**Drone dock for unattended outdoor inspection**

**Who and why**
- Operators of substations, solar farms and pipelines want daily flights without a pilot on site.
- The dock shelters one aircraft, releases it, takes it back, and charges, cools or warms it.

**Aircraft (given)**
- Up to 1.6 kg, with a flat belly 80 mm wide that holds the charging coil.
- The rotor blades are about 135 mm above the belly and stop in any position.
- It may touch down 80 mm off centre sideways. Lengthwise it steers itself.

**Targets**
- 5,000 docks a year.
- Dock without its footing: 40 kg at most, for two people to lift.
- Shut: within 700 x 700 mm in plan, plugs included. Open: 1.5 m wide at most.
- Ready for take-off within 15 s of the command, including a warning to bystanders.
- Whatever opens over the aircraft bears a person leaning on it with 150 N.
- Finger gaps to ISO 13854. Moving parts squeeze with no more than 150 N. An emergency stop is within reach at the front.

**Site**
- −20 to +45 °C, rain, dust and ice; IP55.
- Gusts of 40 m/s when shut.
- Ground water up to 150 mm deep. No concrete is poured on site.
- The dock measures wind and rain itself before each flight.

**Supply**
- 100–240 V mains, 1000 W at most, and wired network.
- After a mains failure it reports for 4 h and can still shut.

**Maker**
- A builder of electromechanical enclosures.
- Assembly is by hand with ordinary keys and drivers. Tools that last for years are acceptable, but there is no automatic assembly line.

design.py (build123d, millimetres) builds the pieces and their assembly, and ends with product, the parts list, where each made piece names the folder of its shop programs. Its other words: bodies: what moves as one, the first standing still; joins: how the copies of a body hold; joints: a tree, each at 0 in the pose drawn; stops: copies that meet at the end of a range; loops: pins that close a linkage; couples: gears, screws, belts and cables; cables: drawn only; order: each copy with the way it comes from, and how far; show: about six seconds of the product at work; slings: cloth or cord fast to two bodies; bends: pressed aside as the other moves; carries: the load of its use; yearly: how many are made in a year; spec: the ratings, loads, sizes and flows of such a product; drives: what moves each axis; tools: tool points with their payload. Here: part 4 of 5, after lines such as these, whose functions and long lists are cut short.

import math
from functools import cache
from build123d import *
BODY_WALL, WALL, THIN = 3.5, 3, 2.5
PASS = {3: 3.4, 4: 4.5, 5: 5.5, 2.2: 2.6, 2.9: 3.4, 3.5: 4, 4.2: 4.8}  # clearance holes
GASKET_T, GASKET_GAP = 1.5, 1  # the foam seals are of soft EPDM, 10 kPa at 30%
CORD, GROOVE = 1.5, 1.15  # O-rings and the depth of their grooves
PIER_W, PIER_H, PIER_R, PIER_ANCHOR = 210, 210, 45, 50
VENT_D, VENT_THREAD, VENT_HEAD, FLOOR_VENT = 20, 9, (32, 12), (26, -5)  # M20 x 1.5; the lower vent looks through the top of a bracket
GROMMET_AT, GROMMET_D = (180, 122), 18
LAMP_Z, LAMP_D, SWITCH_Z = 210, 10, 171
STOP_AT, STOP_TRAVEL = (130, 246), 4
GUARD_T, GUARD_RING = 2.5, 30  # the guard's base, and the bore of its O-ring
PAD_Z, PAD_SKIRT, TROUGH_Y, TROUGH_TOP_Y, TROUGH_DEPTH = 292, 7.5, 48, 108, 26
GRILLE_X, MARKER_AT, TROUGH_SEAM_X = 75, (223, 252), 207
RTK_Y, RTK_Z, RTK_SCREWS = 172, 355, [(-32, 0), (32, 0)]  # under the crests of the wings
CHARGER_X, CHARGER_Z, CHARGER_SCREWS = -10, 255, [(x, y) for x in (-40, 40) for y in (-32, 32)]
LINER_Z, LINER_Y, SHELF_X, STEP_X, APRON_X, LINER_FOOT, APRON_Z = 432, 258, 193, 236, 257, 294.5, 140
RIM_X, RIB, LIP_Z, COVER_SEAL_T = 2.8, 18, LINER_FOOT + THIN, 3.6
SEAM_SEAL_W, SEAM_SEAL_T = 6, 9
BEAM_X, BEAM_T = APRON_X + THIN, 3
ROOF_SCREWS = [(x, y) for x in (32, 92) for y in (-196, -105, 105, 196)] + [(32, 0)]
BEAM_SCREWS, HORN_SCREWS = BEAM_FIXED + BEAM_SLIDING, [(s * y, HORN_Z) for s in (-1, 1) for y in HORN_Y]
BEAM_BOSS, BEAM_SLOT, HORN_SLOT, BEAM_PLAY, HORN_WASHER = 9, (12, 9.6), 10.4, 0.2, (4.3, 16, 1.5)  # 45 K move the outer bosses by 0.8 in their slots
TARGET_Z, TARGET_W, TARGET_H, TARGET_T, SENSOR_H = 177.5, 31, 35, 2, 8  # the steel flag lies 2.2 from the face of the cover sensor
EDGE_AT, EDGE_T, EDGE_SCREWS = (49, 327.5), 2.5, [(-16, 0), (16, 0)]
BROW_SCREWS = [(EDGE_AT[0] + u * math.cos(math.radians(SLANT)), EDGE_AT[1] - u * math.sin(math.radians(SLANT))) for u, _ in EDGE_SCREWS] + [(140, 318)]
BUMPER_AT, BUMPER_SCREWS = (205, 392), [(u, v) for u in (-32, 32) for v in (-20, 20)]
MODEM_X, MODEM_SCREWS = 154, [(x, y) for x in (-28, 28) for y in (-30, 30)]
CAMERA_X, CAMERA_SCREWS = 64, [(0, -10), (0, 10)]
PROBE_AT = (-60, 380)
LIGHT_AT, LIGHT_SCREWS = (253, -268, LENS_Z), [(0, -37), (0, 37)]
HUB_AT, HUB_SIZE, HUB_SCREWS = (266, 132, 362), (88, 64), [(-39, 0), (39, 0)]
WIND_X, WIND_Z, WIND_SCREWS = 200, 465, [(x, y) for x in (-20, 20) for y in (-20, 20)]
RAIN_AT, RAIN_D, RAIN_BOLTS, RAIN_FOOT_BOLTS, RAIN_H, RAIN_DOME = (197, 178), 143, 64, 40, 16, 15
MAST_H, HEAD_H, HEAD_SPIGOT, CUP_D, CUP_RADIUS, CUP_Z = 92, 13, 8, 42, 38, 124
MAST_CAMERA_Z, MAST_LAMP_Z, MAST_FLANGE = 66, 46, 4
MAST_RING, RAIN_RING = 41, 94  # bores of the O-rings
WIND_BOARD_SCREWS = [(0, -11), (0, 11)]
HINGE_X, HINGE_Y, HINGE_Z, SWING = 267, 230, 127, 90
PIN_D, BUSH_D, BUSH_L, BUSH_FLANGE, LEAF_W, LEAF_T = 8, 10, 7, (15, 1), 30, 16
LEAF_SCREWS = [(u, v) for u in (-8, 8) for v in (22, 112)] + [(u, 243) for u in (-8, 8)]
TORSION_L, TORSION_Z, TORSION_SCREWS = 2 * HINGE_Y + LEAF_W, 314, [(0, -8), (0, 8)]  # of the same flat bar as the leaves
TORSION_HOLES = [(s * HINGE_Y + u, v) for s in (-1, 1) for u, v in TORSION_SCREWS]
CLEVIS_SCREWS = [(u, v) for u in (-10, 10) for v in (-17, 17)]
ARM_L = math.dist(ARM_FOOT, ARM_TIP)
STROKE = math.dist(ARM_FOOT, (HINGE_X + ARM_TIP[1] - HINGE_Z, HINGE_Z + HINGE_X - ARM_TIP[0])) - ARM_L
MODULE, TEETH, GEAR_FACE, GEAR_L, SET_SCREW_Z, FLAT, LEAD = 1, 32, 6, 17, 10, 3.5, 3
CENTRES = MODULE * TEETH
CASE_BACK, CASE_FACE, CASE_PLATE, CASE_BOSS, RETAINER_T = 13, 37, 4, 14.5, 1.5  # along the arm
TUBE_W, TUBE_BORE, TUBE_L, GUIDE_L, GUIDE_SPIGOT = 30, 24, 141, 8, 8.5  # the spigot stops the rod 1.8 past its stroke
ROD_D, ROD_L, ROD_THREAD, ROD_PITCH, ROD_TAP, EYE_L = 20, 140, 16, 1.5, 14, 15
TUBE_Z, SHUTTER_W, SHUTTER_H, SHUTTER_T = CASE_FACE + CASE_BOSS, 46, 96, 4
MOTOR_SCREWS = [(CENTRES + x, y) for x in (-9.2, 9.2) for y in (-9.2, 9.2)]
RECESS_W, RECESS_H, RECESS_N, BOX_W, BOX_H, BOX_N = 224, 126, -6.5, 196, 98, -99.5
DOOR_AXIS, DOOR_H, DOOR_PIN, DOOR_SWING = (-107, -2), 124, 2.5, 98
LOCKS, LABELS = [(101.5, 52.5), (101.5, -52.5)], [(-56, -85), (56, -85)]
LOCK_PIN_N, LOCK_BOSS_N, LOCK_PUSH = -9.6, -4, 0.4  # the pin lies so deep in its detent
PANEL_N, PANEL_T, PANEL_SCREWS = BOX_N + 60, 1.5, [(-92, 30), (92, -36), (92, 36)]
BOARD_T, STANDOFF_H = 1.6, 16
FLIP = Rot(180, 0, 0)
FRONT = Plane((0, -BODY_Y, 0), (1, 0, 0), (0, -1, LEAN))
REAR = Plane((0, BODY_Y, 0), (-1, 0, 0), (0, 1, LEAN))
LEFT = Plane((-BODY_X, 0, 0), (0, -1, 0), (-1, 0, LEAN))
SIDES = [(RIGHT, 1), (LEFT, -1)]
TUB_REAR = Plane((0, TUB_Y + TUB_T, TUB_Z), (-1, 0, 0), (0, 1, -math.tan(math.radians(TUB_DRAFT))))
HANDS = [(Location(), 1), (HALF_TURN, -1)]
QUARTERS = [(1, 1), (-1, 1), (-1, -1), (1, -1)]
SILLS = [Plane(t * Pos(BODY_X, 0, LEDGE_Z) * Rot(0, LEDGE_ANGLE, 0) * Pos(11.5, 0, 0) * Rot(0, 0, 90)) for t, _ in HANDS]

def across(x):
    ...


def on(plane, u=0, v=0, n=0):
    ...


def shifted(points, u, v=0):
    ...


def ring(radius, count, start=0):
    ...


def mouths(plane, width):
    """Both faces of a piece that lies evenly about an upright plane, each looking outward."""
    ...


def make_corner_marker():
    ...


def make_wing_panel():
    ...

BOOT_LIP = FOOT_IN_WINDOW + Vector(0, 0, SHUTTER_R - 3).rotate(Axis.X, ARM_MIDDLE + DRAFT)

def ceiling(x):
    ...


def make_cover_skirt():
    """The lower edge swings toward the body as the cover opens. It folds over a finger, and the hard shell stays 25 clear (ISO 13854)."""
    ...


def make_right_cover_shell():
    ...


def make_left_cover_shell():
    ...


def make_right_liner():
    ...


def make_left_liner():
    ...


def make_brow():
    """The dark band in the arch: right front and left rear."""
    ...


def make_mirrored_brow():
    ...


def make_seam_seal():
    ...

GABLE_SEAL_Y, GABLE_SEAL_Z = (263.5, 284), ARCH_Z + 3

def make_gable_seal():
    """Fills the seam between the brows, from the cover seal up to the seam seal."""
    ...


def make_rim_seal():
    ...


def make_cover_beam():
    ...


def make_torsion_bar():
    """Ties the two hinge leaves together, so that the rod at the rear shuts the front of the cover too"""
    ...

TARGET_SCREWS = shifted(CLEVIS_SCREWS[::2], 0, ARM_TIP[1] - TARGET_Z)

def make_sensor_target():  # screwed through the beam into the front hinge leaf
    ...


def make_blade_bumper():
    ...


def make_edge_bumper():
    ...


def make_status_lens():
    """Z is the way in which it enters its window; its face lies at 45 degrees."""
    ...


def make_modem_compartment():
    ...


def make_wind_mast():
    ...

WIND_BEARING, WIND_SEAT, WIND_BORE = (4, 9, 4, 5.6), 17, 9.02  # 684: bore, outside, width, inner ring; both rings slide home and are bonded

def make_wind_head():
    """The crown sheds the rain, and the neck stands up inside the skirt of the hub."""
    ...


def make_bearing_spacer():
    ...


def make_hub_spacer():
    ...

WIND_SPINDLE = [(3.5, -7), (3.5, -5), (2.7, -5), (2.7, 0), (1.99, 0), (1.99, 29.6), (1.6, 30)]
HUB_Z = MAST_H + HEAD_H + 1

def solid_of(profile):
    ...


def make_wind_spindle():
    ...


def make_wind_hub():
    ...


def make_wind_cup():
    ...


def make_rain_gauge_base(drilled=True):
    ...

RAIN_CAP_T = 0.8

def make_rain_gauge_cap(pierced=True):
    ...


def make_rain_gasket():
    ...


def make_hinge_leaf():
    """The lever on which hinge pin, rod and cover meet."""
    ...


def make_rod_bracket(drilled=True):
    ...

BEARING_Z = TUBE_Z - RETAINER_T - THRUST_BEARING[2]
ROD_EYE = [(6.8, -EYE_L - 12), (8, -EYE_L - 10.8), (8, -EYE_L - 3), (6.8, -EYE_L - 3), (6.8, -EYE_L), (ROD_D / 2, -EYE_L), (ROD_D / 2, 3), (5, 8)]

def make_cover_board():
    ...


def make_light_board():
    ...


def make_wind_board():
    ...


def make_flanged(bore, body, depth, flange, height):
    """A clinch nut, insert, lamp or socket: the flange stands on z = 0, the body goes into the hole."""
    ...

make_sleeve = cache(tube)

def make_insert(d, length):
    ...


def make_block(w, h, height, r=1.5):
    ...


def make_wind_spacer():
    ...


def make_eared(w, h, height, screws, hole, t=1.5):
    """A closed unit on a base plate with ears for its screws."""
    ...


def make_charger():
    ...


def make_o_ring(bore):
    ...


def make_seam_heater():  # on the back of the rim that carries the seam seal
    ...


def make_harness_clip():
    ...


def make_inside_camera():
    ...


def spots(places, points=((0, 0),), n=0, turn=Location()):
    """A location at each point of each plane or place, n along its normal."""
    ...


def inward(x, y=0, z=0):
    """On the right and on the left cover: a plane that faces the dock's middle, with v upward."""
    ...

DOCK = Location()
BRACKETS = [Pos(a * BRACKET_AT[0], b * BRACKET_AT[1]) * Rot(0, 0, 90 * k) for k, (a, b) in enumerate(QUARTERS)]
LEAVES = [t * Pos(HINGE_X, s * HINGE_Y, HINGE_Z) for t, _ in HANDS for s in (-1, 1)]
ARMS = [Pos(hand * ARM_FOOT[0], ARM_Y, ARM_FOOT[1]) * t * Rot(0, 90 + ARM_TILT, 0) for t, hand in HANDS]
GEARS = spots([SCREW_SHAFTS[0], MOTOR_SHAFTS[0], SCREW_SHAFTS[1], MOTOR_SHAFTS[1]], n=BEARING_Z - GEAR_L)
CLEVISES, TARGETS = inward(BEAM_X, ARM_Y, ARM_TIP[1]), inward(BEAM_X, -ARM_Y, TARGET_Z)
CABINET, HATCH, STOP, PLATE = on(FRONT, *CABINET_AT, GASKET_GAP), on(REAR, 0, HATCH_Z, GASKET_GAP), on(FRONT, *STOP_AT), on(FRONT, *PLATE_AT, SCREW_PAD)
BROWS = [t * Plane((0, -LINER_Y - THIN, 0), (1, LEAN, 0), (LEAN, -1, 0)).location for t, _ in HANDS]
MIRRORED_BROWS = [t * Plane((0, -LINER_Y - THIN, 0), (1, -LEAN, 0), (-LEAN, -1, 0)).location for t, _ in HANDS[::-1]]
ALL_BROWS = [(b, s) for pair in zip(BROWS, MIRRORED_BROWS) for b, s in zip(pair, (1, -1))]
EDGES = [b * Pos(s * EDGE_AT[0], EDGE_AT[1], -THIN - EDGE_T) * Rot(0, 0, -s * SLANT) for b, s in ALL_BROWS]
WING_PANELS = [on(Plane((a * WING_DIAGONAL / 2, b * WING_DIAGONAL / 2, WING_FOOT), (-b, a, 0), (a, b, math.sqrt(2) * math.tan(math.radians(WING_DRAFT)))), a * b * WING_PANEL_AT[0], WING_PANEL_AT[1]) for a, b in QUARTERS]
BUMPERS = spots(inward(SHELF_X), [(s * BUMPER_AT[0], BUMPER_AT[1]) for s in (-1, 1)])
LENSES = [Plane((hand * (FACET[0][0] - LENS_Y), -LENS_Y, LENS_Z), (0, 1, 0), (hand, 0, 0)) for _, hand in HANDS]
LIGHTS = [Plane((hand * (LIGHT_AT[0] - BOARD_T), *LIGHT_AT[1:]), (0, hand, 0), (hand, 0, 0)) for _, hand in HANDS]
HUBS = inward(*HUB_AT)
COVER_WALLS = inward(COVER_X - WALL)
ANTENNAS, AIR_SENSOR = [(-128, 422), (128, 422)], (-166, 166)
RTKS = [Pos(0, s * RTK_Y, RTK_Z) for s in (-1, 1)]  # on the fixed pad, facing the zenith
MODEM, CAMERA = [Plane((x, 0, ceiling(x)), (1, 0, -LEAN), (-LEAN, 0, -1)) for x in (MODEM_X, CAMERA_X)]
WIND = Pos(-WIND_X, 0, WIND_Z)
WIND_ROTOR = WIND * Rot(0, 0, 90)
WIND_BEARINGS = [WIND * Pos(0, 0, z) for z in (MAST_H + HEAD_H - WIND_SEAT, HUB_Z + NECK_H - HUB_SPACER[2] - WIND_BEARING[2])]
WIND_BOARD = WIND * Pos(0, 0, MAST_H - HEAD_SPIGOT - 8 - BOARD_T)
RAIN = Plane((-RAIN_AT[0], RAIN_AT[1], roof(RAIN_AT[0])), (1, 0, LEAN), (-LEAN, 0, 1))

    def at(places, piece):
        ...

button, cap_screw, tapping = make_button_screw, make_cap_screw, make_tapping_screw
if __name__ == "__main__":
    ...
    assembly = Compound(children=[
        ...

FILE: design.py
        *at([Pos(a * MARKER_AT[0], b * MARKER_AT[1], PAD_Z) * Rot(0, 0, 90 * k) for k, (a, b) in enumerate(QUARTERS)], make_corner_marker()),  # Corner marker
        *at([p.location * Rot(0, 0, 180 * (k % 2)) for k, p in enumerate(WING_PANELS)], make_wing_panel()),  # Wing panel
        Pos(CHARGER_X, 0, CHARGER_Z - 1.5) * make_charger(),  # Charging module-1
        *at(spots(Pos(CHARGER_X, 0), CHARGER_SCREWS, CHARGER_Z - 1.5, FLIP), tapping(3.5, 9.5)),  # Charger screw
        *at(RTKS, make_eared(50, 50, 14, RTK_SCREWS, PASS[3.5])),  # RTK antenna
        *at(spots(RTKS, RTK_SCREWS, 0, FLIP), tapping(3.5, 9.5)),  # Antenna screw

        DOCK * make_right_cover_shell(),  # Right cover shell-1
        DOCK * make_left_cover_shell(),  # Left cover shell-1
        *at([t for t, _ in HANDS], make_cover_skirt()),  # Cover skirt
        DOCK * make_right_liner(),  # Right liner-1
        DOCK * make_left_liner(),  # Left liner-1
        *at([t for t, _ in HANDS], make_cover_beam()),  # Cover beam
        *at(spots(inward(APRON_X), BEAM_SCREWS) + spots(inward(BEAM_X), HORN_SCREWS, HORN_WASHER[2]), tapping(4.2, 19)),  # Beam screw
        *at(spots(inward(BEAM_X), HORN_SCREWS), make_sleeve(*HORN_WASHER)),  # Horn washer
        *at([t * Pos(x, y, ceiling(x + 3.3)) * FLIP for t, _ in HANDS for x, y in ROOF_SCREWS], tapping(3.5, 13)),  # Liner screw
        *at(LEAVES, make_hinge_leaf()),  # Hinge leaf
        *at([leaf * mouth.location for leaf in LEAVES for mouth in mouths(Plane.XZ, LEAF_W)], make_flanged(PIN_D + 0.02, BUSH_D, BUSH_L, *BUSH_FLANGE)),  # Hinge bush
        *at(spots(spots(inward(BEAM_X), [(-HINGE_Y, HINGE_Z), (HINGE_Y, HINGE_Z)]), LEAF_SCREWS), button(5, 12)),  # Leaf screw
        *at(spots(inward(BEAM_X, 0, TORSION_Z)), make_torsion_bar()),  # Torsion bar
        *at(spots(inward(BEAM_X, 0, TORSION_Z), TORSION_HOLES, LEAF_T), button(5, 30)),  # Torsion bar screw
        *at(spots(CLEVISES), make_rod_bracket()),  # Rod bracket
        *at(spots(CLEVISES, CLEVIS_SCREWS, 4), button(4, 16)),  # Rod bracket screw
        *at(spots(TARGETS), make_sensor_target()),  # Sensor target
        *at(spots(TARGETS, TARGET_SCREWS, TARGET_T), button(4, 16)),  # Target screw
        *at(spots(inward(BEAM_X + BEAM_T, GROMMET_AT[0], 200), turn=FLIP), make_harness_clip()),  # Harness clip
        *at(BROWS, make_brow()),  # Brow
        *at(MIRRORED_BROWS, make_mirrored_brow()),  # Mirrored brow
        *at([b * Pos(s * BROW_SCREWS[2][0], BROW_SCREWS[2][1], -THIN) * FLIP for b, s in ALL_BROWS], tapping(3.5, 13)),  # Brow screw
        *at(EDGES, make_edge_bumper()),  # Edge bumper
        *at(spots(EDGES, EDGE_SCREWS, 0, FLIP), tapping(3.5, 16)),  # Edge screw
        across(RIM_X - SEAM_SEAL_T).location * make_seam_seal(),  # Seam seal-1
        across(RIM_X + THIN).location * make_seam_heater(),  # Seam heater-1
        *at([Pos(0, 0, GABLE_SEAL_Z) * turn for turn in (FLIP, DOCK)], make_gable_seal()),  # Gable seal
        *at([t * across(RIM_X + THIN).location for t, _ in HANDS], make_rim_seal()),  # Rim seal
        *at(BUMPERS, make_blade_bumper()),  # Blade bumper
        *at(spots(BUMPERS, BUMPER_SCREWS, 4), tapping(3.5, 13)),  # Bumper screw
        *at(spots(LENSES), make_status_lens()),  # Status lens
        *at(spots(LIGHTS), make_light_board()),  # Light board
        *at(spots(LIGHTS, LIGHT_SCREWS, 0, FLIP), tapping(2.9, 9.5)),  # Light screw
        *at(spots(HUBS), make_cover_board()),  # Cover board
        *at(spots(HUBS, HUB_SCREWS, BOARD_T), tapping(2.9, 9.5)),  # Cover board screw
        *at(spots(COVER_WALLS, ANTENNAS), make_block(70, 24, 1)),  # Radio antenna
        MODEM.location * make_modem_compartment(),  # Modem compartment-1
        MODEM.location * Pos(-8, 0) * make_block(48, 26, 10),  # Modem-1
        *at(spots(MODEM, MODEM_SCREWS, THIN), tapping(3.5, 16)),  # Compartment screw
        CAMERA.location * make_inside_camera(),  # Inside camera-1
        *at(spots(CAMERA, CAMERA_SCREWS, -THIN, FLIP), button(3, 8)),  # Camera screw
        inward(SHELF_X, *PROBE_AT)[1].location * make_flanged(0, 12, 14, 18, 8),  # Humidity sensor-1
        on(COVER_WALLS[0], *AIR_SENSOR).location * make_block(10, 14, 5),  # Outside air sensor-1

        WIND * make_wind_mast(),  # Wind mast-1
        WIND * Pos(0, 0, GROOVE / 2) * make_o_ring(MAST_RING),  # Mast O-ring-1
        *at(spots(WIND, WIND_SCREWS), make_insert(3, 6)),  # Mast insert
        *at(spots(WIND, WIND_SCREWS, MAST_FLANGE), button(3, 10)),  # Mast screw
        WIND * Pos(6, 0, MAST_CAMERA_Z) * Rot(0, 90, 0) * solid_of([(6, 0), (6, 13.5), (4, 14.5)]),  # Outside camera-1
        WIND * Pos(8, 0, MAST_LAMP_Z) * Rot(0, 90, 0) * solid_of([(LAMP_D / 2, 0), (LAMP_D / 2, 12)]),  # Mast lamp-1
        WIND * Pos(0, 0, MAST_H) * make_wind_head(),  # Wind head-1
        WIND * Pos(0, 0, MAST_H - HEAD_SPIGOT - 1) * make_sleeve(9, 16, 1),  # Wind gauge heater-1
        *at(WIND_BEARINGS, make_sleeve(WIND_BEARING[3] + 0.1, *WIND_BEARING[1:3])),  # Wind bearing outer
        *at(WIND_BEARINGS, make_sleeve(WIND_BEARING[0], WIND_BEARING[3], WIND_BEARING[2])),  # Wind bearing inner
        WIND_BEARINGS[0] * Pos(0, 0, WIND_BEARING[2]) * make_bearing_spacer(),  # Bearing spacer-1
        WIND_BEARINGS[1] * Pos(0, 0, WIND_BEARING[2]) * make_hub_spacer(),  # Hub spacer-1
        WIND_BEARINGS[0] * make_wind_spindle(),  # Wind spindle-1
        WIND_BEARINGS[0] * Pos(0, 0, WIND_SPINDLE[0][1] - 3) * solid_of([(3, 0), (3, 3)]),  # Wind magnet-1
        WIND_ROTOR * Pos(0, 0, HUB_Z) * make_wind_hub(),  # Wind hub-1
        *at([WIND_ROTOR * Rot(0, 0, 120 * k) * Pos(CUP_RADIUS, 0, CUP_Z) * Rot(90, 0, 0) for k in range(3)], make_wind_cup()),  # Wind cup
        *at(spots(WIND, WIND_BOARD_SCREWS, MAST_H - HEAD_SPIGOT), make_wind_spacer()),  # Wind board spacer
        WIND_BOARD * make_wind_board(),  # Wind board-1
        *at(spots(WIND_BOARD, WIND_BOARD_SCREWS, 0, FLIP), button(3, 6)),  # Wind board screw
        RAIN.location * make_rain_gauge_base(),  # Rain gauge base-1
        on(RAIN, n=GROOVE / 2).location * make_o_ring(RAIN_RING),  # Rain gauge O-ring-1
        *at(spots(RAIN, ring(RAIN_FOOT_BOLTS, 4, 45), -WALL, FLIP), button(4, 10)),  # Rain base screw
        on(RAIN, n=RAIN_H).location * make_rain_gasket(),  # Rain gasket-1
        on(RAIN, n=RAIN_H + GASKET_GAP).location * make_rain_gauge_cap(),  # Rain gauge cap-1
        on(RAIN, n=RAIN_H + RAIN_DOME - RAIN_CAP_T).location * solid_of([(13.5, 0), (13.5, 1)]),  # Piezo disc-1
        *at(spots(RAIN, ring(RAIN_BOLTS, 6, 30), RAIN_H + GASKET_GAP + RAIN_CAP_T), button(3, 6)),  # Rain cap screw
    ])
    assembly.move(Pos(0, 0, PIER_H))


# ---------------------------------------------------------------- product

LIGHT_GREY, DARK_GREY, BLACK_PAINT = "#d9dbdf plastic", "#33383d plastic", "black paint"
SHEET, PROFILE, BAR, CASTING, STEEL = "aluminium 5052-H32", "aluminium 6063-T6", "aluminium 6061-T6", "aluminium A380", "mild steel S235"
MADE = {
    "Bracket foot": (STEEL, BLACK_PAINT), "Bracket wall": (STEEL, BLACK_PAINT), "Bracket top": (STEEL, BLACK_PAINT),
    "Floor": (SHEET, "aluminium"), "Side frame": (SHEET, "aluminium"), "Cross member": (SHEET, "aluminium"), "Arm fork": (PROFILE, "aluminium"),
    "Air duct": (SHEET, "aluminium"), "Fan bulkhead": (SHEET, "aluminium"), "Air tub": ("PBT-GF30 V0", "black plastic"), "Cold block": (BAR, "aluminium"), "Supply heat sink": (PROFILE, "aluminium"), "Stack gasket": ("foam", "black foam"),
    "Outer heat sink": (PROFILE, "aluminium"), "Inner heat sink": (PROFILE, "aluminium"), "Battery strap": (SHEET, "aluminium"), "Battery pad": ("foam", "black foam"),
    "Fin baffle": (SHEET, "aluminium"), "Rod shutter": ("acetal (POM)", "black plastic"), "Lock cap": ("PC V0", LIGHT_GREY),
    **{name: ("foam", "black foam") for name in ("Floor seal", "Brim seal", "Duct gasket", "Tub gasket", "Sink gasket", "Fan seal", "Cabinet gasket", "Pad gasket", "Cover seal", "Rim seal", "Gable seal", "Hinge gasket", "Filter seal")},
    "Gear cover": (CASTING, "aluminium"), "Gear plate": (CASTING, "aluminium"), "Bearing retainer": (BAR, "aluminium"),
    "Arm tube": (PROFILE, "aluminium"), "Rod guide": ("acetal (POM)", "black plastic"), "Spur gear": ("steel C45", "blackened steel"),
    "Push rod": (BAR, "aluminium"), "Rod eye": (BAR, "aluminium"), "Arm pin": ("stainless steel 304", "stainless steel"),
    "Body shell": ("PC-ABS V0", LIGHT_GREY), "Hinge base": (CASTING, "dark grey paint"), "Hinge leaf": (BAR, "aluminium"), "Hinge pin": ("stainless steel 304", "stainless steel"),
    "Rod boot": ("rubber EPDM", "black rubber"), "Window bezel": (SHEET, "dark grey paint"), "Filter frame": ("ASA", DARK_GREY), "Filter mesh": ("fabric", "black fabric"),
    "Sill grille": (SHEET, BLACK_PAINT), "Rating plate": (SHEET, BLACK_PAINT), "Stop guard": ("PC", "#f2b81c plastic"),
    "Rear hatch": (SHEET, "#d9dbdf paint"), "Hatch gasket": ("foam", "black foam"),
    "Cabinet": ("PC V0", LIGHT_GREY), "Cabinet door": ("PC V0", LIGHT_GREY), "Door gasket": ("foam", "black foam"), "Lock stud": ("stainless steel 304", "stainless steel"),
    "Switch panel": ("PC V0", DARK_GREY), "Service bezel": ("PC V0", "black plastic"), "Keypad": ("silicone", "grey rubber"),
    "Landing pad": ("PC-ABS V0", "#4a4f55 plastic"),  # shell and pad are the fire enclosure, in a UV-stabilised grade
    "Screw cap": ("rubber EPDM", "black rubber"), "Corner cap": ("rubber EPDM", "black rubber"), "Corner marker": ("PET", "white plastic"), "Wing panel": ("PET", DARK_GREY),
    "Right cover shell": ("ASA", LIGHT_GREY), "Left cover shell": ("ASA", LIGHT_GREY), "Right liner": ("ASA", DARK_GREY), "Left liner": ("ASA", DARK_GREY),
    "Cover skirt": ("rubber EPDM", "#d9dbdf rubber"), "Sensor target": (STEEL, "zinc steel"),
    "Cover beam": (SHEET, "aluminium"), "Torsion bar": (BAR, "aluminium"), "Rod bracket": (CASTING, "dark grey paint"), "Brow": ("ASA", DARK_GREY), "Mirrored brow": ("ASA", DARK_GREY),
    "Blade bumper": ("rubber", "black rubber"), "Edge bumper": ("rubber", "black rubber"),  # polyurethane
    "Seam seal": ("foam", "black foam"), "Status lens": ("PC", "#2a86f0 plastic"), "Modem compartment": ("PC", DARK_GREY),
    "Wind mast": ("PA6-GF30", LIGHT_GREY), "Wind head": (BAR, "#d9dbdf paint"), "Bearing spacer": (BAR, "aluminium"), "Hub spacer": (BAR, "aluminium"), "Wind spindle": ("stainless steel 303", "stainless steel"),
    "Wind hub": (BAR, "#d9dbdf paint"), "Wind cup": ("PA6-GF30", LIGHT_GREY),
    "Rain gauge base": (CASTING, "#d9dbdf paint"), "Rain gasket": ("foam", "black foam"), "Rain gauge cap": ("stainless steel 304", "#e4e5e8 paint"),
    **{f"{name} board": ("FR4", "green plastic") for name in ("Main", "Drive", "Climate", "Cover", "Light", "Service", "Wind")},
}
STANDARD = {
    "ISO7380 M5x30": ["Torsion bar screw"], "ISO7380 M5x16": ["Hinge screw"], "ISO7380 M5x12": ["Frame screw", "Fork screw", "Leaf screw"], "ISO7380 M5x10": ["Bracket screw", "Member screw"],
    "ISO7380 M4x16": ["Rod bracket screw", "Target screw"], "ISO7380 M4x10": ["Pad screw", "Rain base screw", "Rail screw"], "ISO7380 M4x8": ["Hatch screw", "Cabinet screw"],
    "ISO7380 M3x5": ["Bezel screw"], "ISO7380 M3x10": ["Mast screw", "Inlet screw"], "ISO7380 M3x8": ["Panel screw", "Camera screw"], "ISO7380 M3x6": ["Board screw", "Wind board screw", "Rain cap screw"],
    "ISO4762 M4x45": ["Outer fan screw"], "ISO4762 M4x50": ["Supply screw"], "ISO4762 M4x30": ["Stack screw"],
    "ISO4762 M3x20": ["Tube screw"], "ISO4762 M3x16": ["Guide screw"], "ISO4762 M3x8": ["Gear cover screw", "Motor screw"], "ISO4026 M4x5": ["Set screw"],
    "TAPPING 4.2x19": ["Beam screw", "Shell screw"], "TAPPING 3.5x16": ["Compartment screw", "Edge screw"], "TAPPING 3.5x13": ["Liner screw", "Brow screw", "Bumper screw"], "TAPPING 3.5x9.5": ["Charger screw", "Antenna screw", "Tub screw"],
    "TAPPING 2.9x9.5": ["Light screw", "Cover board screw", "Heater screw"], "TAPPING 2.2x6.5": ["Plate screw", "Service screw", "Sill screw"],
    "CLINCH M5": ["Floor nut", "Frame nut", "Hinge nut", "Member nut"], "CLINCH M4": ["Outer fan nut"], "STANDOFF M3x16": ["Board standoff"],
    "STUD M6x16": ["Earth stud"], "STUD M4x16": ["Floor stud"], "STUD M4x12": ["Outer fan peg"], "STUD M3x10": ["Duct stud"], "ISO10511 M4": ["Floor lock nut"], "ISO10511 M3": ["Duct lock nut"],
    "ISO4032 M10": ["Anchor nut"], "ISO7089 M10": ["Anchor washer"], "DIN137 M10": ["Spring washer"], "ISO4032 M6": ["Earth nut"], "ISO4032 M4": ["Rail nut"], "ISO4035 M8": ["Shaft nut"],
    "INSERT M4x8": ["Pad insert"], "INSERT M3x6": ["Mast insert"], "INSERT M3x3": ["Bezel insert"], "DIN6799 7": ["Arm clip", "Hinge clip"], "ISO2338 2.5x10": ["Door pin"], "ISO2338 2x10": ["Lock pin"],
    "DIN137 M6": ["Earth spring washer"], "DIN137 M4": ["Rail spring washer"], "DIN6799 4": ["Lock clip"], "BEARING 684": ["Wind bearing outer", "Wind bearing inner"],
    f"ORING {MAST_RING}x{CORD}": ["Mast O-ring"], f"ORING {RAIN_RING}x{CORD}": ["Rain gauge O-ring"], f"ORING {GUARD_RING}x{CORD}": ["Guard O-ring"],
}
# The machine screws of hinges, arms and frame come with a locking patch, which the standard names leave out
STAINLESS = {"finish": "stainless steel", "material": "stainless steel 304"}
COARSE = {3: 0.5, 4: 0.7, 8: 1.25, 10: 1.5}
MOTOR = "planetary gear motor 32 mm, 24 V 40 W, 24:1, 310 rpm, 0.9 N m, with Hall encoder and hexagon shaft end"
THRUST_UNIT = "double-row angular contact ball bearing 30/8-2Z, 8 x 22 x 11, C0 2.6 kN"
SCREW_SET = "lead screw Tr12x3 with machined end and bronze nut"
STOP_UNIT = "emergency stop switch 22 mm, 2 NC 10 A, twist release, IP65, with key and panel seal"


def threads(d, start, end, places=((0, 0),), male=False, pitch=None):
    return [{"male": male, "d": d, "pitch": pitch or COARSE[d], "from": [x, y, start], "to": [x, y, end]} for x, y in places]


def bought(name, finish, material, grams, tapped=None):
    return {"bought": name, "finish": finish, "material": material, "grams": grams, **({"threads": tapped} if tapped else {})}


DOCK_GRAMS, PIER_GRAMS = 34000, 20400
PIECES = {
    **{name: {"folder": name.lower().replace(" ", "_"), "material": material, "finish": finish} for name, (material, finish) in MADE.items()},
    **{name: {"bought": standard, **(STAINLESS if standard.startswith(("ISO", "DIN", "TAPPING", "BEARING")) else {})} for standard, names in STANDARD.items() for name in names},
    "Pier": bought("precast concrete footing 210 x 210 x 210, painted", "#f0b21a paint", "concrete", PIER_GRAMS),
    "Anchor stud": bought("expansion anchor M10 x 90", "stainless steel", "stainless steel 304", 55, threads(10, 20, 2, male=True)),
    "Shell washer": bought("large washer 4.3 x 12 x 2", "stainless steel", "stainless steel 304", 1.6),
    "Lock spring": bought("wave spring 5.3 x 10, 0.5 solid, 1.8 free, 8 N at 0.9", "stainless steel", "stainless spring steel 301", 0.2),  # drawn flat
    "Earth lug": bought("ring terminal M6", "tin", "copper", 4),
    "Earth toothed washer": bought("serrated lock washer DIN 6798 A 6.4", "stainless steel", "stainless spring steel 301", 0.4),
    "Horn washer": bought("large washer 4.3 x 16 x 1.5", "stainless steel", "stainless steel 304", 2.2),
    "Brim spacer": bought("spacer washer 4.3 x 9 x 2", "aluminium", BAR, 0.3),
    "Vent": bought("louvred enclosure vent M20x1.5, IP55, 1.5 cm2 free, with water-repellent filter and sealing ring", LIGHT_GREY, "PA6 V0", 8, threads(VENT_D, -VENT_THREAD, 0, male=True, pitch=1.5)),
    "Vent nut": bought("panel nut M20x1.5", LIGHT_GREY, "PA6 V0", 1, threads(VENT_D, 0, 5, pitch=1.5)),
    "Heat paste": bought("thermal paste 5 W/mK, printed 0.1 thick through a stencil", "grey plastic", "thermal paste", 1.8),
    "Seam heater": bought("self-limiting PTC foil heater 28 V 20 W, 60 C, with thermal fuse 85 C, sealed, adhesive", "black plastic", "PET", 14),
    "Rail lug": bought("ring terminal M4", "tin", "copper", 3),
    "Floor drain": bought("duckbill drain valve 10 mm for 3 mm sheet", "black rubber", "rubber EPDM", 1),
    "Drain hose": bought("drain hose 10 x 14 with duckbill end", "black rubber", "rubber EPDM", 12),
    "Hose clip": bought("spring band hose clip 14", "stainless steel", "stainless spring steel 301", 2),
    "Tub grommet": bought("split grommet 16 mm for cables of 5, 3 and 2", "black rubber", "rubber EPDM", 2),
    "Stack bush": bought("insulating shoulder washer M4", "black plastic", "PPS-GF40", 0.3),
    "Stack spring washer": bought("disc spring washer 4.2 x 7.6 for cap screws", "stainless steel", "stainless spring steel 301", 0.1),
    "Thermal cut-out": bought("bimetal thermal cut-out 85 C, 30 V 16 A", "aluminium", "brass C260", 4),
    "Temperature probe": bought("sealed NTC temperature sensor 10k, adhesive", "black plastic", "PBT-GF30", 1),
    "Fuse block": bought("blade fuse block 32 V with fuses of 20, 10, 7.5 and 5 A", "black plastic", "PA6 V0", 70),
    "Rod magnet": bought("bonded ring magnet for cylinder pistons, 20 x 23.4 x 3", "black plastic", "ferrite", 1.3),
    "Wind magnet": bought("disc magnet 6 x 3, magnetised across its diameter", "nickel", "steel", 0.6),
    "Wind gauge heater": bought("self-limiting PTC ring heater 28 V 5 W, 60 C, with thermal fuse", "aluminium", "ceramic", 1),
    "Outside air sensor": bought("potted digital temperature sensor 5 V, adhesive", "black plastic", "ABS", 2),
    "Harness clip": bought("adhesive cable clamp 10 mm", "black plastic", "PA6", 2),
    "Door stay": bought("braided polyester cord 2 mm", "black fabric", "fabric", 1),
    "Outer fan": bought("fan 80 x 38, 28 V 14 W, IP68, with tacho", "black plastic", "PBT-GF30", 190),
    "Inner fan": bought("fan 60 x 25, 28 V 6 W, IP68, with tacho", "black plastic", "PBT-GF30", 80),
    "Peltier plate": bought("sealed thermoelectric module 40 x 40, 14 V 70 W, lapped in sets to 0.02", "white plastic", "ceramic", 25),
    "Return air heater": bought("insulated PTC air heater, IP67, 28 V 100 W with thermostat and thermal fuse", "aluminium", BAR, 130),
    "Radio module": bought("radio and RTK receiver module, 2.4 and 5.8 GHz, 9-18 V 10 W", "dark grey paint", BAR, 190),
    "Power supply": bought("enclosed power supply 100-240 V to 28 V 1000 W, fused, cooled through its base", "aluminium", BAR, 1750),
    "Backup battery": bought("sealed lead-acid battery 12 V 12 Ah", "black plastic", "ABS", 3800),
    "Flood sensor": bought("flood sensor, electrode pair", "white plastic", "ABS", 10),
    "Charging module": bought("inductive charging transmitter 28 V 220 W, potted on a finned aluminium base, with RS-485 and thermal cut-out", "aluminium", BAR, 260),
    "Rod wiper": bought("rod wiper seal 20 x 25 x 3", "black rubber", "rubber NBR", 1),
    "End switch": bought("contactless cylinder sensor 5 V, adhesive", "black plastic", "PA6", 3),
    "Gear motor": bought(MOTOR, "zinc steel", "steel", 390, threads(3, 0, 7, shifted(MOTOR_SCREWS, -CENTRES))),
    "Motor shaft": bought(MOTOR, "steel", "steel", 10),
    "Lead screw": bought(SCREW_SET, "steel", "steel C45", 110, threads(8, -33, -26, male=True)),
    "Screw bearing outer": bought(THRUST_UNIT, "steel", "bearing steel 100Cr6", 14),
    "Screw bearing inner": bought(THRUST_UNIT, "steel", "bearing steel 100Cr6", 6),
    "Lead nut": bought(SCREW_SET, "bronze", "phosphor bronze", 36, threads(ROD_THREAD, 11.5, 0, male=True, pitch=ROD_PITCH)),
    "Arm bush": bought("polymer plain bush 8 x 10 x 7", "dark grey plastic", "PA6", 0.3),
    "Hinge bush": bought("flanged polymer plain bush 8 x 10 x 8, flange 15 x 1", "dark grey plastic", "PA6", 0.5),
    "Wall insert": bought("flanged knurled insert M4", "brass", "brass C360", 1.2, threads(4, 2, -BODY_WALL - GASKET_GAP)),
    "Inlet insert": bought("flanged knurled insert M3", "brass", "brass C360", 0.8, threads(3, 1.5, -BODY_WALL - GASKET_GAP)),
    "Cover sensor": bought("flat inductive proximity sensor 5 V, range 4 mm on steel, IP67", "dark grey plastic", "PBT-GF30", 12),
    "Harness grommet": bought("split grommet 18 mm for one cable of 6 and two of 1.5", "black rubber", "rubber EPDM", 3),
    "Duct grommet": bought("cable grommet 3 x 11", "black rubber", "rubber EPDM", 1),
    "Side lamp": bought("panel LED lamp 10 mm, white, 5 V 0.5 W", "clear", "PC", 4),
    "Stop switch": bought(STOP_UNIT, "black plastic", "PA6", 30, threads(22, -42, 0, male=True, pitch=1.5)),
    "Stop button": bought(STOP_UNIT, "#d8231c plastic", "PA6", 12),
    "Stop nut": bought("panel nut M22x1.5", "black plastic", "PA6", 3, threads(22, 0, 6, pitch=1.5)),
    "DIN rail": bought("DIN rail 35 x 7.5 x 180", "zinc steel", "galvanised steel DX51D", 65),
    "Surge protector": bought("surge protector 2-pole 275 V 20 kA", "white plastic", "PA6 V0", 210),
    "Surge breaker": bought("backup circuit breaker 230 V 20 kA", "white plastic", "PA6 V0", 170),
    "Mains switch": bought("circuit breaker switch 2-pole 230 V 16 A", "white plastic", "PA6 V0", 220),
    "Battery switch": bought("DC circuit breaker switch 60 V 16 A", "white plastic", "PA6 V0", 150),
    "Network protector": bought("network surge protector RJ45 10 kA", "aluminium", "PA6 V0", 90),
    "Panel spacer": bought("insulating hexagon spacer M3 x 60", "white plastic", "PA6", 1, threads(3, 0, PANEL_N - BOX_N)),
    "Test terminal": bought("insulated test socket 2 mm", "black plastic", "PA6", 1, threads(6, -6, 0, male=True, pitch=0.5)),
    "Terminal nut": bought("panel nut M6x0.5", "brass", "brass C360", 0.5, threads(6, 0, 2, pitch=0.5)),
    "Light pipe": bought("light pipe 3 x 13, press-in", "clear", "PC", 0.1),
    "USB C socket": bought("USB-C socket, upright, G-Switch GT-USB-7051", "stainless steel", "brass C260", 1),
    "USB A socket": bought("USB-A socket, upright, Molex 105057", "stainless steel", "brass C260", 2),
    "Mains inlet": bought("sealed mains inlet socket 3-pole 250 V 16 A, IP67", "black plastic", "PA6 V0", 25),
    "Network inlet": bought("sealed RJ45 socket, IP67", "black plastic", "PA6 V0", 22),
    "Mains plug": bought("sealed mains plug 3-pole 250 V 16 A with cable gland", "black plastic", "PA6 V0", 35),
    "Network plug": bought("sealed RJ45 plug with cable gland", "black plastic", "PA6 V0", 30),
    "Radio antenna": bought("adhesive antenna 2.4 and 5.8 GHz", "black plastic", "FR4", 4),
    "RTK antenna": bought("active GNSS patch antenna with screw ears", "white plastic", "ceramic", 95),
    "Modem": bought("4G modem 5 V 3 W", "black plastic", "ABS", 14),
    "Inside camera": bought("camera 1080p 151 deg with white LED, 5 V 2 W", "black plastic", "ABS", 30, threads(3, 0, 7, CAMERA_SCREWS)),
    "Outside camera": bought("sealed camera 12 mm 1080p 151 deg, 5 V 1 W", "black plastic", BAR, 6),
    "Mast lamp": bought("sealed LED lamp 10 mm, white, 5 V 0.5 W", "clear", "PC", 2),
    "Humidity sensor": bought("temperature and humidity probe 12 mm, 5 V", "white plastic", "ABS", 6),
    "Wind board spacer": bought("hexagon spacer M3 x 8, male and female", "brass", "brass C360", 1.3, threads(3, 5, 0, male=True) + threads(3, -8, -2)),
    "Piezo disc": bought("piezo sensor disc 27 mm", "brass", "brass C260", 2),
}
PIECES["Push rod"]["threads"] = threads(ROD_THREAD, 0, ROD_TAP, pitch=ROD_PITCH) + threads(ROD_THREAD, ROD_L, ROD_L - ROD_TAP, pitch=ROD_PITCH)
PIECES["Rod eye"]["threads"] = threads(ROD_THREAD, ROD_EYE[0][1], ROD_EYE[2][1], male=True, pitch=ROD_PITCH)

X, Y, Z = Vector(1, 0, 0), Vector(0, 1, 0), Vector(0, 0, 1)
NAMES = ["right", "left"]


def point(place, u=0, v=0, n=0):
    """A point of a plane or place, measured from the ground."""
    return [round(c, 3) for c in (Pos(0, 0, PIER_H) * spots(place, [(u, v)], n)[0]).position]


def way(place, u=0, v=0, n=1):
    return spots(place, [(u, v)], n)[0].position - spots(place)[0].position


def some(name, count, k=0):
    """The k-th run of so many copies of a piece."""
    return [f"{name}-{k * count + i + 1}" for i in range(count)]


def one(k, *names):
    return [f"{name}-{k + 1}" for name in names]


def put(copies, source=None, travel=30):
    return {"put": [copies] if isinstance(copies, str) else copies, **({"from": list(source), "travel": travel} if source is not None else {})}


def led_in(copies, *moves):
    return {"put": copies, "path": [list(m) for m in moves]}


def group(name, *steps):
    return {"group": name, "steps": list(steps)}


def named_in(steps):
    return [c for s in steps for c in (named_in(s["steps"]) if "group" in s else s["put"]) if c[0] != "@"]


def arm_steps(k):
    side, out = NAMES[k], way(ARMS[k])
    gears, set_screws = some("Spur gear", 2, k), some("Set screw", 2, k)
    return [
        group(f"{side} gear cover", put(one(k, "Gear cover")), put(one(k, "Arm bush"), Y)),
        group(f"{side} push rod", put(one(k, "Push rod")), put(one(k, "Lead nut"), -out), put(one(k, "Rod magnet"), out, 160), put(one(k, "Rod eye"), out), put(one(k + 2, "Arm bush"), Y), put(one(k, "Lead screw"), -out, 160)),
        group(f"{side} arm", put(one(k, "Gear plate")), put(one(k, "Screw bearing outer", "Screw bearing inner"), out), put(one(k, "Bearing retainer"), out),
              put(f"@{side} push rod", out, 50), put(one(k, "Arm tube"), out, 200), put(some("Tube screw", 4, k), -out),
              put(one(k, "Rod guide"), out, 70), put(one(k, "Rod wiper"), out, 50), put(one(k, "Rod shutter"), out, 50), put(some("Guide screw", 4, k), out),
              put(one(k, "Gear motor", "Motor shaft"), out, 40), put(some("Motor screw", 4, k), -out),
              put(gears[0], -out), put(one(k, "Shaft nut"), -out), put(set_screws[0], way(GEARS[2 * k], 1, 0, 0)),
              put(gears[1], -out), put(set_screws[1], way(GEARS[2 * k + 1], 1, 0, 0)),
              put(f"@{side} gear cover", -out), put(some("Gear cover screw", 4, k), -out), put(some("End switch", 2, k), way(ARMS[k], -1, 0, 0)))]


def cover_steps(k):
    side, inside = NAMES[k], X * (2 * k - 1)
    bushes = some("Hinge bush", 4, k)
    brows = [step for name, i in (("Brow", 2 * k), ("Mirrored brow", 2 * k + 1)) for out in [way(ALL_BROWS[i][0])]
             for step in (put(one(k, name), out, 40), put(one(i, "Brow screw", "Edge bumper"), -out), put(some("Edge screw", 2, i), -out))]
    on_liner = [[put("Seam seal-1", inside, 40), put(some("Gable seal", 2), inside), put("Inside camera-1", way(CAMERA)), put(some("Camera screw", 2), -way(CAMERA), 15), put("Modem-1", -Z)], [put("Humidity sensor-1", inside)]][k]
    heater = [[led_in(["Seam heater-1"], X * 3, Z * 110)], []][k]
    on_shell = [[put("Outside air sensor-1", inside)], [put(some("Mast insert", 4), Z), put("@rain gauge", Z), put(some("Rain base screw", 4), -way(RAIN))]][k]
    last = [[put("Modem compartment-1", -Z), put(some("Compartment screw", 4), way(MODEM))], []][k]
    return [
        group(f"{side} beam", put(one(k, "Cover beam")), put(some("Hinge leaf", 2, k) + one(k, "Harness clip"), -inside), put(some("Leaf screw", 12, k), inside),
              put(bushes[0::2], Y * (2 * k - 1)), put(bushes[1::2], Y * (1 - 2 * k)), put(one(k, "Rod bracket"), inside), put(some("Rod bracket screw", 4, k), inside),
              put(one(k, "Sensor target"), inside), put(some("Target screw", 2, k), inside), put(one(k, "Torsion bar"), inside), put(some("Torsion bar screw", 4, k), inside, 40)),
        group(f"{side} liner", put(f"{side.title()} liner-1"), *heater, put(one(k, "Rim seal"), Z, 110), *brows, put(some("Blade bumper", 2, k), inside), put(some("Bumper screw", 8, k), inside), *on_liner),
        group(f"{side} cover", put(f"{side.title()} cover shell-1"), put(one(k, "Status lens"), inside, 40), put(one(k, "Cover skirt"), -Z, 60), *on_shell, put(some("Radio antenna", 2, k), inside),
              put(f"@{side} beam", inside, 300), put(some("Horn washer", 4, k), inside), put(some("Beam screw", 4, 5 + k), inside), put(one(k, "Light board", "Cover board"), inside),
              put(some("Light screw", 2, k) + some("Cover board screw", 2, k), inside),
              put(f"@{side} liner", inside, 300), put(some("Beam screw", 10, k), inside), put(some("Liner screw", 9, k), -Z), *last)]


def rod_pin_steps(k):
    """The cover lies open on its stops and the rod is wound out to it: the pin then stands 100 clear of the wall, in plain view."""
    return [put(one(k + 2, "Arm pin"), -Y), put(one(k + 2, "Arm clip"), -Z, 20)]


def earth_steps(studs, source):
    return [put([f"{name}-{k}" for k in studs], source) for name in ("Earth toothed washer", "Earth lug", "Earth spring washer", "Earth nut")]


OUT, ALONG_DOOR = FRONT.z_dir, FRONT.y_dir
RAIN_STEPS = [
    group("rain cap", put("Rain gauge cap-1"), put("Piezo disc-1", -Z)),
    group("rain gauge", put("Rain gauge base-1"), put("Rain gauge O-ring-1", -Z), put("Rain gasket-1", Z), put("@rain cap", Z), put(some("Rain cap screw", 6), way(RAIN)))]
WIND_STEPS = [
    group("wind head", put("Wind head-1"), put(one(0, "Wind bearing outer", "Wind bearing inner"), Z), put("Bearing spacer-1", Z), put(one(1, "Wind bearing outer", "Wind bearing inner"), Z),
          put("Wind spindle-1", -Z, 40), put("Hub spacer-1", Z), put("Wind hub-1", Z), put("Wind magnet-1", -Z), *[put(f"Wind cup-{k + 1}", way(WIND_ROTOR, *ring(1, 3)[k], 0)) for k in range(3)],
          put("Wind gauge heater-1", -Z), put(some("Wind board spacer", 2), -Z), put("Wind board-1", -Z), put(some("Wind board screw", 2), -Z)),
    group("wind gauge", put("Wind mast-1"), put("Mast O-ring-1", -Z), put(["Outside camera-1", "Mast lamp-1"], X), put("@wind head", Z))]
CABINET_STEPS = [
    group("service board", put("Service board-1"), put(["USB C socket-1", "USB A socket-1"], OUT)),
    group("panel", put("Switch panel-1"), put(some("Test terminal", 2) + ["Service bezel-1"], OUT), put(some("Light pipe", 4), OUT), put(some("Terminal nut", 2) + ["Keypad-1"], -OUT),
          put("@service board", -OUT), put(some("Service screw", 2), -OUT)),
    group("door", put("Cabinet door-1"), put(some("Lock spring", 2), OUT), put(some("Lock stud", 2), OUT), led_in(some("Lock clip", 2), -X * 10, -OUT * 20)),
    group("cabinet", put("Cabinet-1"), put("DIN rail-1", OUT, 120), put(some("Rail screw", 3), OUT, 120), put(some("Rail nut", 3), -OUT),
          *[put(c, -OUT) for c in ("Rail lug-1", "Rail spring washer-1", "Rail nut-4")],
          put(some("Panel screw", 3), -OUT), put(some("Panel spacer", 3), OUT, 120),
          *[put(c, OUT, 120) for c in one(0, "Surge protector", "Surge breaker", "Mains switch", "Battery switch", "Network protector")],
          put("@panel", OUT, 70), put(some("Panel screw", 3, 1), OUT, 60), put("Door gasket-1", OUT), put("@door", OUT),
          put("Door pin-1", ALONG_DOOR), put("Door pin-2", -ALONG_DOOR), put("Lock pin-1", ALONG_DOOR), put("Lock pin-2", -ALONG_DOOR),
          put(some("Lock cap", 2), -OUT, 80), {"put": ["Door stay-1"], "in_place": "tied"})]
ORDER = [
    *[group(f"pier {k + 1}", put(one(k, "Pier")), put(one(k, "Anchor stud"), Z, 90)) for k in range(4)],
    *[group(f"bracket {k + 1}", put(one(k, "Bracket foot")), put(one(k, "Bracket wall"), Z), put(one(k, "Bracket top"), Z)) for k in range(4)],
    *[group(f"{NAMES[k]} frame", put(one(k, "Side frame")), put(some("Frame nut", 4, k), Z),
            put(some("Hinge nut", 8, k) + one(k, "Duct gasket"), -SIDES[k][0].z_dir)) for k in range(2)],
    put("Floor-1"), put(some("Floor nut", 12) + some("Floor drain", 2) + ["Earth stud-1"], Z), put(some("Board standoff", 12) + some("Floor stud", 13) + some("Earth stud", 6)[1:], -Z),
    *earth_steps([1], -Z), *earth_steps([2, 3, 4, 5, 6], Z), put("Vent-1", -Z), put("Vent nut-1", Z),
    *[put(f"@bracket {k + 1}", -Z) for k in range(4)], *[led_in(some("Bracket screw", 3, k), -Z * 20, way(b, 1, 1, 0) * 130) for k, b in enumerate(BRACKETS)],
    group("outer fan", put("Fan bulkhead-1"), put(some("Outer fan nut", 2) + some("Outer fan peg", 2), -X), put("Outer fan-1", X), put(some("Outer fan screw", 2), X, 50)),
    put("@outer fan", Z), put("Fin baffle-1", Z), put(some("Floor lock nut", 4), Z),
    group("duct", put("Air duct-1"), put(some("Duct stud", 2), -Z), put(some("Duct stud", 6)[2:], Y), put(some("Duct stud", 2, 3), -Y), put("Duct grommet-1", Z)),
    group("tub", put("Air tub-1"), put(some("Tub grommet", 2), TUB_REAR.z_dir), put("Temperature probe-1", -Y), put("Return air heater-1", Z, 60), put(some("Heater screw", 2) + ["Tub gasket-1"], Z, 70)),
    group("cold sink", put("Inner heat sink-1"), put("Temperature probe-2", X)), group("inner fan", put("Inner fan-1"), put("Fan seal-1", Z)),
    group("climate unit", put("Outer heat sink-1"), put("@duct", Z, 140), put("Heat paste-1", Z), *[put(c, Z) for c in some("Peltier plate", 4)], put(["Thermal cut-out-1", "Temperature probe-3"], Z),
          *[put(c, Z) for c in ("Stack gasket-1", "Heat paste-2", "Cold block-1", "Heat paste-3", "@tub")], put(some("Tub screw", 4), -Z, 140), put(some("Drain hose", 2), -Z), put(some("Hose clip", 2), -Z, 150),
          put("Sink gasket-1", Z, 70), put("@cold sink", Z, 70), *[put(some(name, 6), Z, 90) for name in ("Stack bush", "Stack spring washer", "Stack screw")], put("@inner fan", Z, 70),
          put("Radio module-1", Z), put(some("Duct lock nut", 2), Z), put("Fuse block-1", Y), put(some("Duct lock nut", 2, 3), Y),
          put("Power supply-1", -Y), put(some("Duct lock nut", 6)[2:], -Y, 50), put("Supply heat sink-1", -Z, 140), put(some("Supply screw", 4), -Y, 60)),
    put(some("Brim seal", 2) + some("Brim spacer", 6), Z), put("@climate unit", Z, 200), put("Flood sensor-1", Z), put(some("Floor lock nut", 11)[4:], Z),
    put("@right frame", X), put("@left frame", -X),  # their gaskets meet the duct's ends squarely
    *[led_in(some("Frame screw", 2, k), -Z * 20, way(b, 1, 1, 0) * 130) for k, b in enumerate(BRACKETS)], put("Backup battery-1", Z), put("Temperature probe-4", X),
    group("strap", put("Battery strap-1"), put("Battery pad-1", -Z, 110)), put("@strap", Z, 120), put(some("Floor lock nut", 13)[11:], Z),
    put(one(0, "Main board", "Drive board", "Climate board"), Z), put(some("Board screw", 12), Z),

    group("cross member", put("Cross member-1"), put(some("Member nut", 4) + ["Arm fork-1"], -Y), put(some("Fork screw", 4), Y)),
    put("@cross member", -Y), put(some("Member screw", 4), Y),
    *arm_steps(0), *arm_steps(1), *[led_in([f"@{side} arm"], -Z * 27, X * (8 * k - 4), -Y * 80, Z * 150 + X * (10 * k - 5)) for k, side in enumerate(NAMES)],
    put(some("Arm pin", 2), -Y), put(some("Arm clip", 2), -Z),
    group("stop guard", put("Stop guard-1"), put("Guard O-ring-1", -OUT)),
    group("body shell", put("Body shell-1"), put(some("Pad insert", 6), Z), put(some("Wall insert", 4) + some("Inlet insert", 4), -OUT), put(some("Wall insert", 10)[4:], -REAR.z_dir),
          *[put(some("Bezel insert", 4, k) + some("Bezel insert", 2, 4 + k), wall.z_dir) for k, (wall, _) in enumerate(SIDES)],
          put(some("Vent", 3)[1:], REAR.z_dir), put(some("Vent nut", 3)[1:], -REAR.z_dir),
          put("@stop guard", OUT), put("Rating plate-1", OUT), put(some("Plate screw", 4), OUT), put(["Stop switch-1", "Stop button-1"], OUT, 80), put("Stop nut-1", -OUT, 50)),
    put("Floor seal-1", Z, 220), put("@body shell", Z, 240),
    *[led_in(one(k, name), -Z * 22, way(b, 1, 1, 0) * 40) for name in ("Shell washer", "Shell screw") for k, b in enumerate(BRACKETS)],
    *[step for k, (wall, _) in enumerate(SIDES) for step in (
        put(some("Hinge gasket", 2, k) + one(k, "Filter seal"), wall.z_dir), put(some("Hinge base", 2, k) + one(k, "Cover sensor", "Harness grommet"), wall.z_dir),
        put(one(k, "Rod boot"), way(wall, *-BOOT_LIP.normalized()), 60), put(some("Hinge screw", 8, k) + one(k, "Window bezel"), wall.z_dir),
        put(some("Bezel screw", 4, k) + some("Bezel screw", 2, 4 + k), wall.z_dir), put(one(k, "Sill grille"), SILLS[k].z_dir), put(some("Sill screw", 2, k), SILLS[k].z_dir),
        group(f"{NAMES[k]} filter", put(one(k, "Filter frame")), put(one(k, "Filter mesh"), -wall.z_dir)), put(f"@{NAMES[k]} filter", wall.z_dir))],
    put("Side lamp-1", LEFT.z_dir),
    *CABINET_STEPS, put("Cabinet gasket-1", OUT), put("@cabinet", OUT, 120), put(some("Cabinet screw", 4), OUT), put(["Mains inlet-1", "Network inlet-1"], OUT, 40), put(some("Inlet screw", 4), OUT),
    group("pad", put("Landing pad-1"), put(some("Corner marker", 4) + ["Cover seal-1"], Z), *[put(one(k, "Wing panel"), p.z_dir) for k, p in enumerate(WING_PANELS)],
          put(["Charging module-1"] + some("RTK antenna", 2), -Z, 140), put(some("Charger screw", 4) + some("Antenna screw", 4), -Z, 140)),
    put("Pad gasket-1", Z), put("@pad", Z, 60), put(some("Pad screw", 6), Z), put(some("Screw cap", 2) + some("Corner cap", 4), Z),
    *RAIN_STEPS, *cover_steps(0), *cover_steps(1),
    *[step for k, (_, hand) in enumerate(HANDS) for step in (
        put(f"@{NAMES[k]} cover", X * hand, 320),
        *[led_in([pin], Y * (56 * s * hand), -Z * 21, X * (50 * hand)) for pin, s in zip(some("Hinge pin", 2, k), (1, -1))],
        led_in(some("Hinge clip", 2, k), -Z * 24, X * (50 * hand)),
        *rod_pin_steps(k))],
    group("hatch", put("Rear hatch-1"), put("Earth stud-7", REAR.z_dir), *earth_steps([7], -REAR.z_dir)),
    put("Hatch gasket-1", REAR.z_dir), put("@hatch", REAR.z_dir), put(some("Hatch screw", 6), REAR.z_dir),
    *[put(f"@pier {k + 1}", -Z) for k in range(4)], *[led_in(one(k, name), Z * 22, way(b, 1, 1, 0) * 80) for name in ("Anchor washer", "Spring washer", "Anchor nut") for k, b in enumerate(BRACKETS)],
    *WIND_STEPS, put("@wind gauge", Z), *[led_in(one(k, "Mast screw"), Z * 15, Vector(at) * 4) for k, at in enumerate(WIND_SCREWS)], put(["Mains plug-1", "Network plug-1"], OUT),
]

ROTOR = ["Wind spindle-1", "Wind magnet-1", "Hub spacer-1", "Wind hub-1"] + some("Wind cup", 3) + some("Wind bearing inner", 2)
BODIES = {
    "body": ["Floor-1"],
    "right cover": named_in(cover_steps(0)) + one(2, "Arm pin", "Arm clip"),
    "left cover": [c for c in named_in(cover_steps(1) + RAIN_STEPS + WIND_STEPS) if c not in ROTOR] + some("Mast screw", 4) + one(3, "Arm pin", "Arm clip"),
    "wind rotor": ROTOR, "door": ["Cabinet door-1"] + some("Lock spring", 2),
    "upper lock": one(0, "Lock stud", "Lock pin", "Lock clip"), "lower lock": one(1, "Lock stud", "Lock pin", "Lock clip"), "stop button": ["Stop button-1"],
}
JOINTS, LOOPS, COUPLES, DRIVES = [], [], [], []
JOINS = [
    *[[*one(k, a, b), "weld"] for k in range(4) for a, b in (("Bracket wall", "Bracket foot"), ("Bracket top", "Bracket wall"))],  # MIG fillets
    *[[*one(k, "Anchor stud", "Pier"), "press"] for k in range(4)],  # an anchor's cone, sleeve and stud are drawn as one
    *[[c, "Floor-1", "press"] for c in some("Floor nut", 12) + some("Board standoff", 12) + some("Floor stud", 13) + some("Earth stud", 6)],
    *[[c, "Air duct-1", "press"] for c in some("Duct stud", 8)], ["Earth stud-7", "Rear hatch-1", "press"],  # self-clinching, as are all nuts in sheet; their heads and knurls are left out
    *[[c, "Cross member-1", "press"] for c in some("Member nut", 4)], *[[c, "Fan bulkhead-1", "press"] for c in some("Outer fan nut", 2) + some("Outer fan peg", 2)],
    *[[c, "Body shell-1", "press"] for c in some("Pad insert", 6) + some("Wall insert", 10) + some("Inlet insert", 4) + some("Bezel insert", 12)],  # knurled inserts are set hot, here and under the mast
    *[[c, "Body shell-1", "press"] for c in some("Harness grommet", 2)], *[[c, "Floor-1", "press"] for c in some("Floor drain", 2)],
    *[[c, "Air tub-1", "press"] for c in some("Drain hose", 2)], *[[*one(k, "Hose clip", "Drain hose"), "clamp"] for k in range(2)],
    ["Duct grommet-1", "Air duct-1", "press"], *[[c, "Air tub-1", "press"] for c in some("Tub grommet", 2)],  # grommets and drains are buttoned in behind their lips
    *[[c, "Cabinet-1", "glue"] for c in some("Lock cap", 2)], ["Door stay-1", "Switch panel-1", "tie"],  # the stay has a stopper knot behind each hole
    *[[c, "DIN rail-1", "snap"] for c in one(0, "Surge protector", "Surge breaker", "Mains switch", "Battery switch", "Network protector")],
    *[[c, "Service bezel-1", "press"] for c in some("Light pipe", 4)],
    *[[c, "Service board-1", "solder"] for c in one(0, "USB C socket", "USB A socket")],
    *[[c, "Landing pad-1", "press"] for c in some("Screw cap", 2) + some("Corner cap", 4)], *[[c, "Landing pad-1", "glue"] for c in some("Corner marker", 4) + some("Wing panel", 4)],
    *[[c, "Left cover shell-1", "press"] for c in some("Mast insert", 4)], *[[c, "Wind hub-1", "glue"] for c in some("Wind cup", 3)],
    *[[c, "Wind head-1", "glue"] for c in some("Wind bearing outer", 2)], *[[c, "Wind spindle-1", "glue"] for c in some("Wind bearing inner", 2)],  # retaining compound
    *[[*one(0, a, b), "glue"] for a, b in (("Wind hub", "Wind spindle"), ("Wind gauge heater", "Wind head"), ("Floor seal", "Floor"), ("Cover seal", "Landing pad"), ("Outside air sensor", "Right cover shell"),
                                           ("Tub gasket", "Air tub"), ("Fan seal", "Inner fan"), ("Thermal cut-out", "Outer heat sink"))],
    *[[c, seat, "glue"] for c, seat in zip(some("Temperature probe", 4), one(0, "Air tub", "Inner heat sink", "Outer heat sink", "Backup battery"))],
    *[[c, "Floor-1", "glue"] for c in some("Brim seal", 2)], ["Seam heater-1", "Right liner-1", "glue"],
    ["Outer heat sink-1", "Air duct-1", "glue"],  # a bead of silicone round the openings in the duct's roof
    # Seals, films, sensors, antennas and the modem sit on adhesive tape and peel off for a change
    *[[*one(0, a, b), "glue"] for a, b in (("Battery pad", "Battery strap"), ("Side lamp", "Body shell"), ("Service bezel", "Switch panel"), ("Door gasket", "Cabinet"), ("Seam seal", "Right liner"), ("Modem", "Right liner"),
                                           ("Humidity sensor", "Left liner"), ("Outside camera", "Wind mast"), ("Mast lamp", "Wind mast"), ("Wind head", "Wind mast"), ("Wind magnet", "Wind spindle"), ("Piezo disc", "Rain gauge cap"))],
    ["Gable seal-1", "Brow-1", "glue"], ["Gable seal-2", "Mirrored brow-1", "glue"],
    ["Mains plug-1", "Mains inlet-1", "press"], ["Network plug-1", "Network inlet-1", "press"],  # each plug locks by its bayonet ring
]
for k, (side, (_, hand)) in enumerate(zip(NAMES, HANDS)):
    along, gears, set_screws = list(way(ARMS[k])), some("Spur gear", 2, k), some("Set screw", 2, k)
    BODIES[f"{side} rod"] = one(k, "Push rod", "Lead nut", "Rod magnet", "Rod eye") + one(k + 2, "Arm bush")
    BODIES[f"{side} screw"] = one(k, "Lead screw", "Screw bearing inner", "Shaft nut") + [gears[0], set_screws[0]]
    BODIES[f"{side} motor"] = one(k, "Motor shaft") + [gears[1], set_screws[1]]
    BODIES[f"{side} arm"] = [c for c in named_in(arm_steps(k)) if all(c not in BODIES[f"{side} {b}"] for b in ("rod", "screw", "motor"))]
    JOINTS += [
        {"name": f"{side} cover", "type": "hinge", "on": "body", "moves": f"{side} cover", "at": point(DOCK, hand * HINGE_X, 0, HINGE_Z), "axis": [0, hand, 0], "range": [0, SWING]},
        {"name": f"{side} arm", "type": "hinge", "on": "body", "moves": f"{side} arm", "at": point(ARMS[k]), "axis": [0, hand, 0]},
        {"name": f"{side} rod", "type": "slide", "on": f"{side} arm", "moves": f"{side} rod", "at": point(ARMS[k], n=TUBE_Z + TUBE_L), "axis": along, "range": [0, STROKE]},
        {"name": f"{side} screw", "type": "hinge", "on": f"{side} arm", "moves": f"{side} screw", "at": point(ARMS[k], n=BEARING_Z), "axis": along},
        {"name": f"{side} motor", "type": "hinge", "on": f"{side} arm", "moves": f"{side} motor", "at": point(ARMS[k], CENTRES, 0, CASE_FACE + CASE_PLATE), "axis": along}]
    LOOPS += [{"between": [f"{side} rod", f"{side} cover"], "at": point(ARMS[k], n=ARM_L), "axis": [0, 1, 0]}]
    COUPLES += [{"follows": f"{side} screw", "drive": f"{side} rod", "ratio": -360 / LEAD, "between": one(k, "Lead screw", "Lead nut"), "unit": True},
                {"follows": f"{side} motor", "drive": f"{side} screw", "ratio": -1, "between": gears[::-1]}]
    # The bridge's limit of 1.9 A leaves 0.75 N m; into a lead of 3 at 32% that is 500 N, and 310 rpm are 15.5 mm/s, or 7.5 s a stroke.
    # That gives 24 N m at the open cover and 37 N m at the shut one. It is allowed only for the first 5 degrees of opening, to break ice, and for the last 0.3 degree
    # of closing, where the seam is under 6 mm. Everywhere else, opening or closing, the limit lies 50 N over the running thrust, which is 110 N at the brow's end
    # nearest the hinge, and a cover that reaches it runs back. Buzzer and status lights warn for 3 s before each move. The screw locks itself.
    DRIVES += [{"joint": f"{side} rod", "by": one(k, "Gear motor", "Motor shaft"), "rated": 500, "peak": 500, "speed": 15.5, "brake": False}]
    JOINS += [
        *[[c, f"Side frame-{k + 1}", "press"] for c in some("Frame nut", 4, k) + some("Hinge nut", 8, k)],
        *[[*one(k, a, b), "glue"] for a, b in (("Shaft nut", "Lead screw"), ("Lead nut", "Push rod"), ("Rod eye", "Push rod"))], *[[a, b, "glue"] for a, b in zip(set_screws, gears)],  # thread locker
        *[[*one(k, a, b), "glue"] for a, b in (("Rod magnet", "Lead nut"), ("Harness clip", "Cover beam"), ("Duct gasket", "Side frame"), ("Filter seal", "Side frame"))], [f"Rim seal-{k + 1}", f"{side.title()} liner-1", "glue"],
        *[[c, f"Hinge leaf-{2 * k + i // 2 + 1}", "press"] for i, c in enumerate(some("Hinge bush", 4, k))],
        *[[*one(k, a, b), "press"] for a, b in (("Arm bush", "Gear cover"), ("Screw bearing outer", "Gear plate"), ("Screw bearing inner", "Lead screw"), ("Rod wiper", "Rod guide"), ("Lock pin", "Lock stud"))],
        [f"Arm bush-{k + 3}", f"Rod eye-{k + 1}", "press"], *[[c, f"Arm tube-{k + 1}", "glue"] for c in some("End switch", 2, k)],
        [f"Cover sensor-{k + 1}", "Body shell-1", "glue"],  # screwed, and bedded in sealant over its cable hole
        [*one(k, "Filter frame", "Side frame"), "snap"], [*one(k, "Filter mesh", "Filter frame"), "glue"],
        *[[c, f"{side.title()} cover shell-1", "glue"] for c in one(k, "Status lens", "Cover skirt") + some("Radio antenna", 2, k)]]
LOCK_TURNS = [("upper lock", 90), ("lower lock", -90)]
JOINTS += [
    {"name": "wind rotor", "type": "hinge", "on": "left cover", "moves": "wind rotor", "at": point(WIND, n=MAST_H), "axis": [0, 0, 1]},
    {"name": "door", "type": "hinge", "on": "body", "moves": "door", "at": point(CABINET, DOOR_AXIS[0], 0, DOOR_AXIS[1]), "axis": list(-ALONG_DOOR), "range": [0, DOOR_SWING],
     "after": {f"{name}.turn": turn for name, turn in LOCK_TURNS}, "holds_by": "hand"},
    # A wave washer and the door's gasket draw each lock pin into its detent; the key pushes the stud in before it turns.
    *[{"name": name, "type": "turn-slide", "on": "door", "moves": name, "at": point(CABINET, *LOCKS[k]), "axis": list(-OUT), "range": {"slide": [0, LOCK_PUSH], "turn": sorted((0, turn))},
       "after": {f"{name}.slide": LOCK_PUSH}, "holds_by": [f"Lock pin-{k + 1}", "Cabinet-1"]} for k, (name, turn) in enumerate(LOCK_TURNS)],
    {"name": "stop button", "type": "slide", "on": "body", "moves": "stop button", "at": point(STOP), "axis": list(-OUT), "range": [0, STOP_TRAVEL], "holds_by": ["Stop button-1", "Stop switch-1"]},
    # The stop button's twist to release, the breakers' toggles, the keys and the fans' rotors have no joints
]


def spot(place, u=0, v=0, n=0):
    return spots(place, [(u, v)], n)[0].position
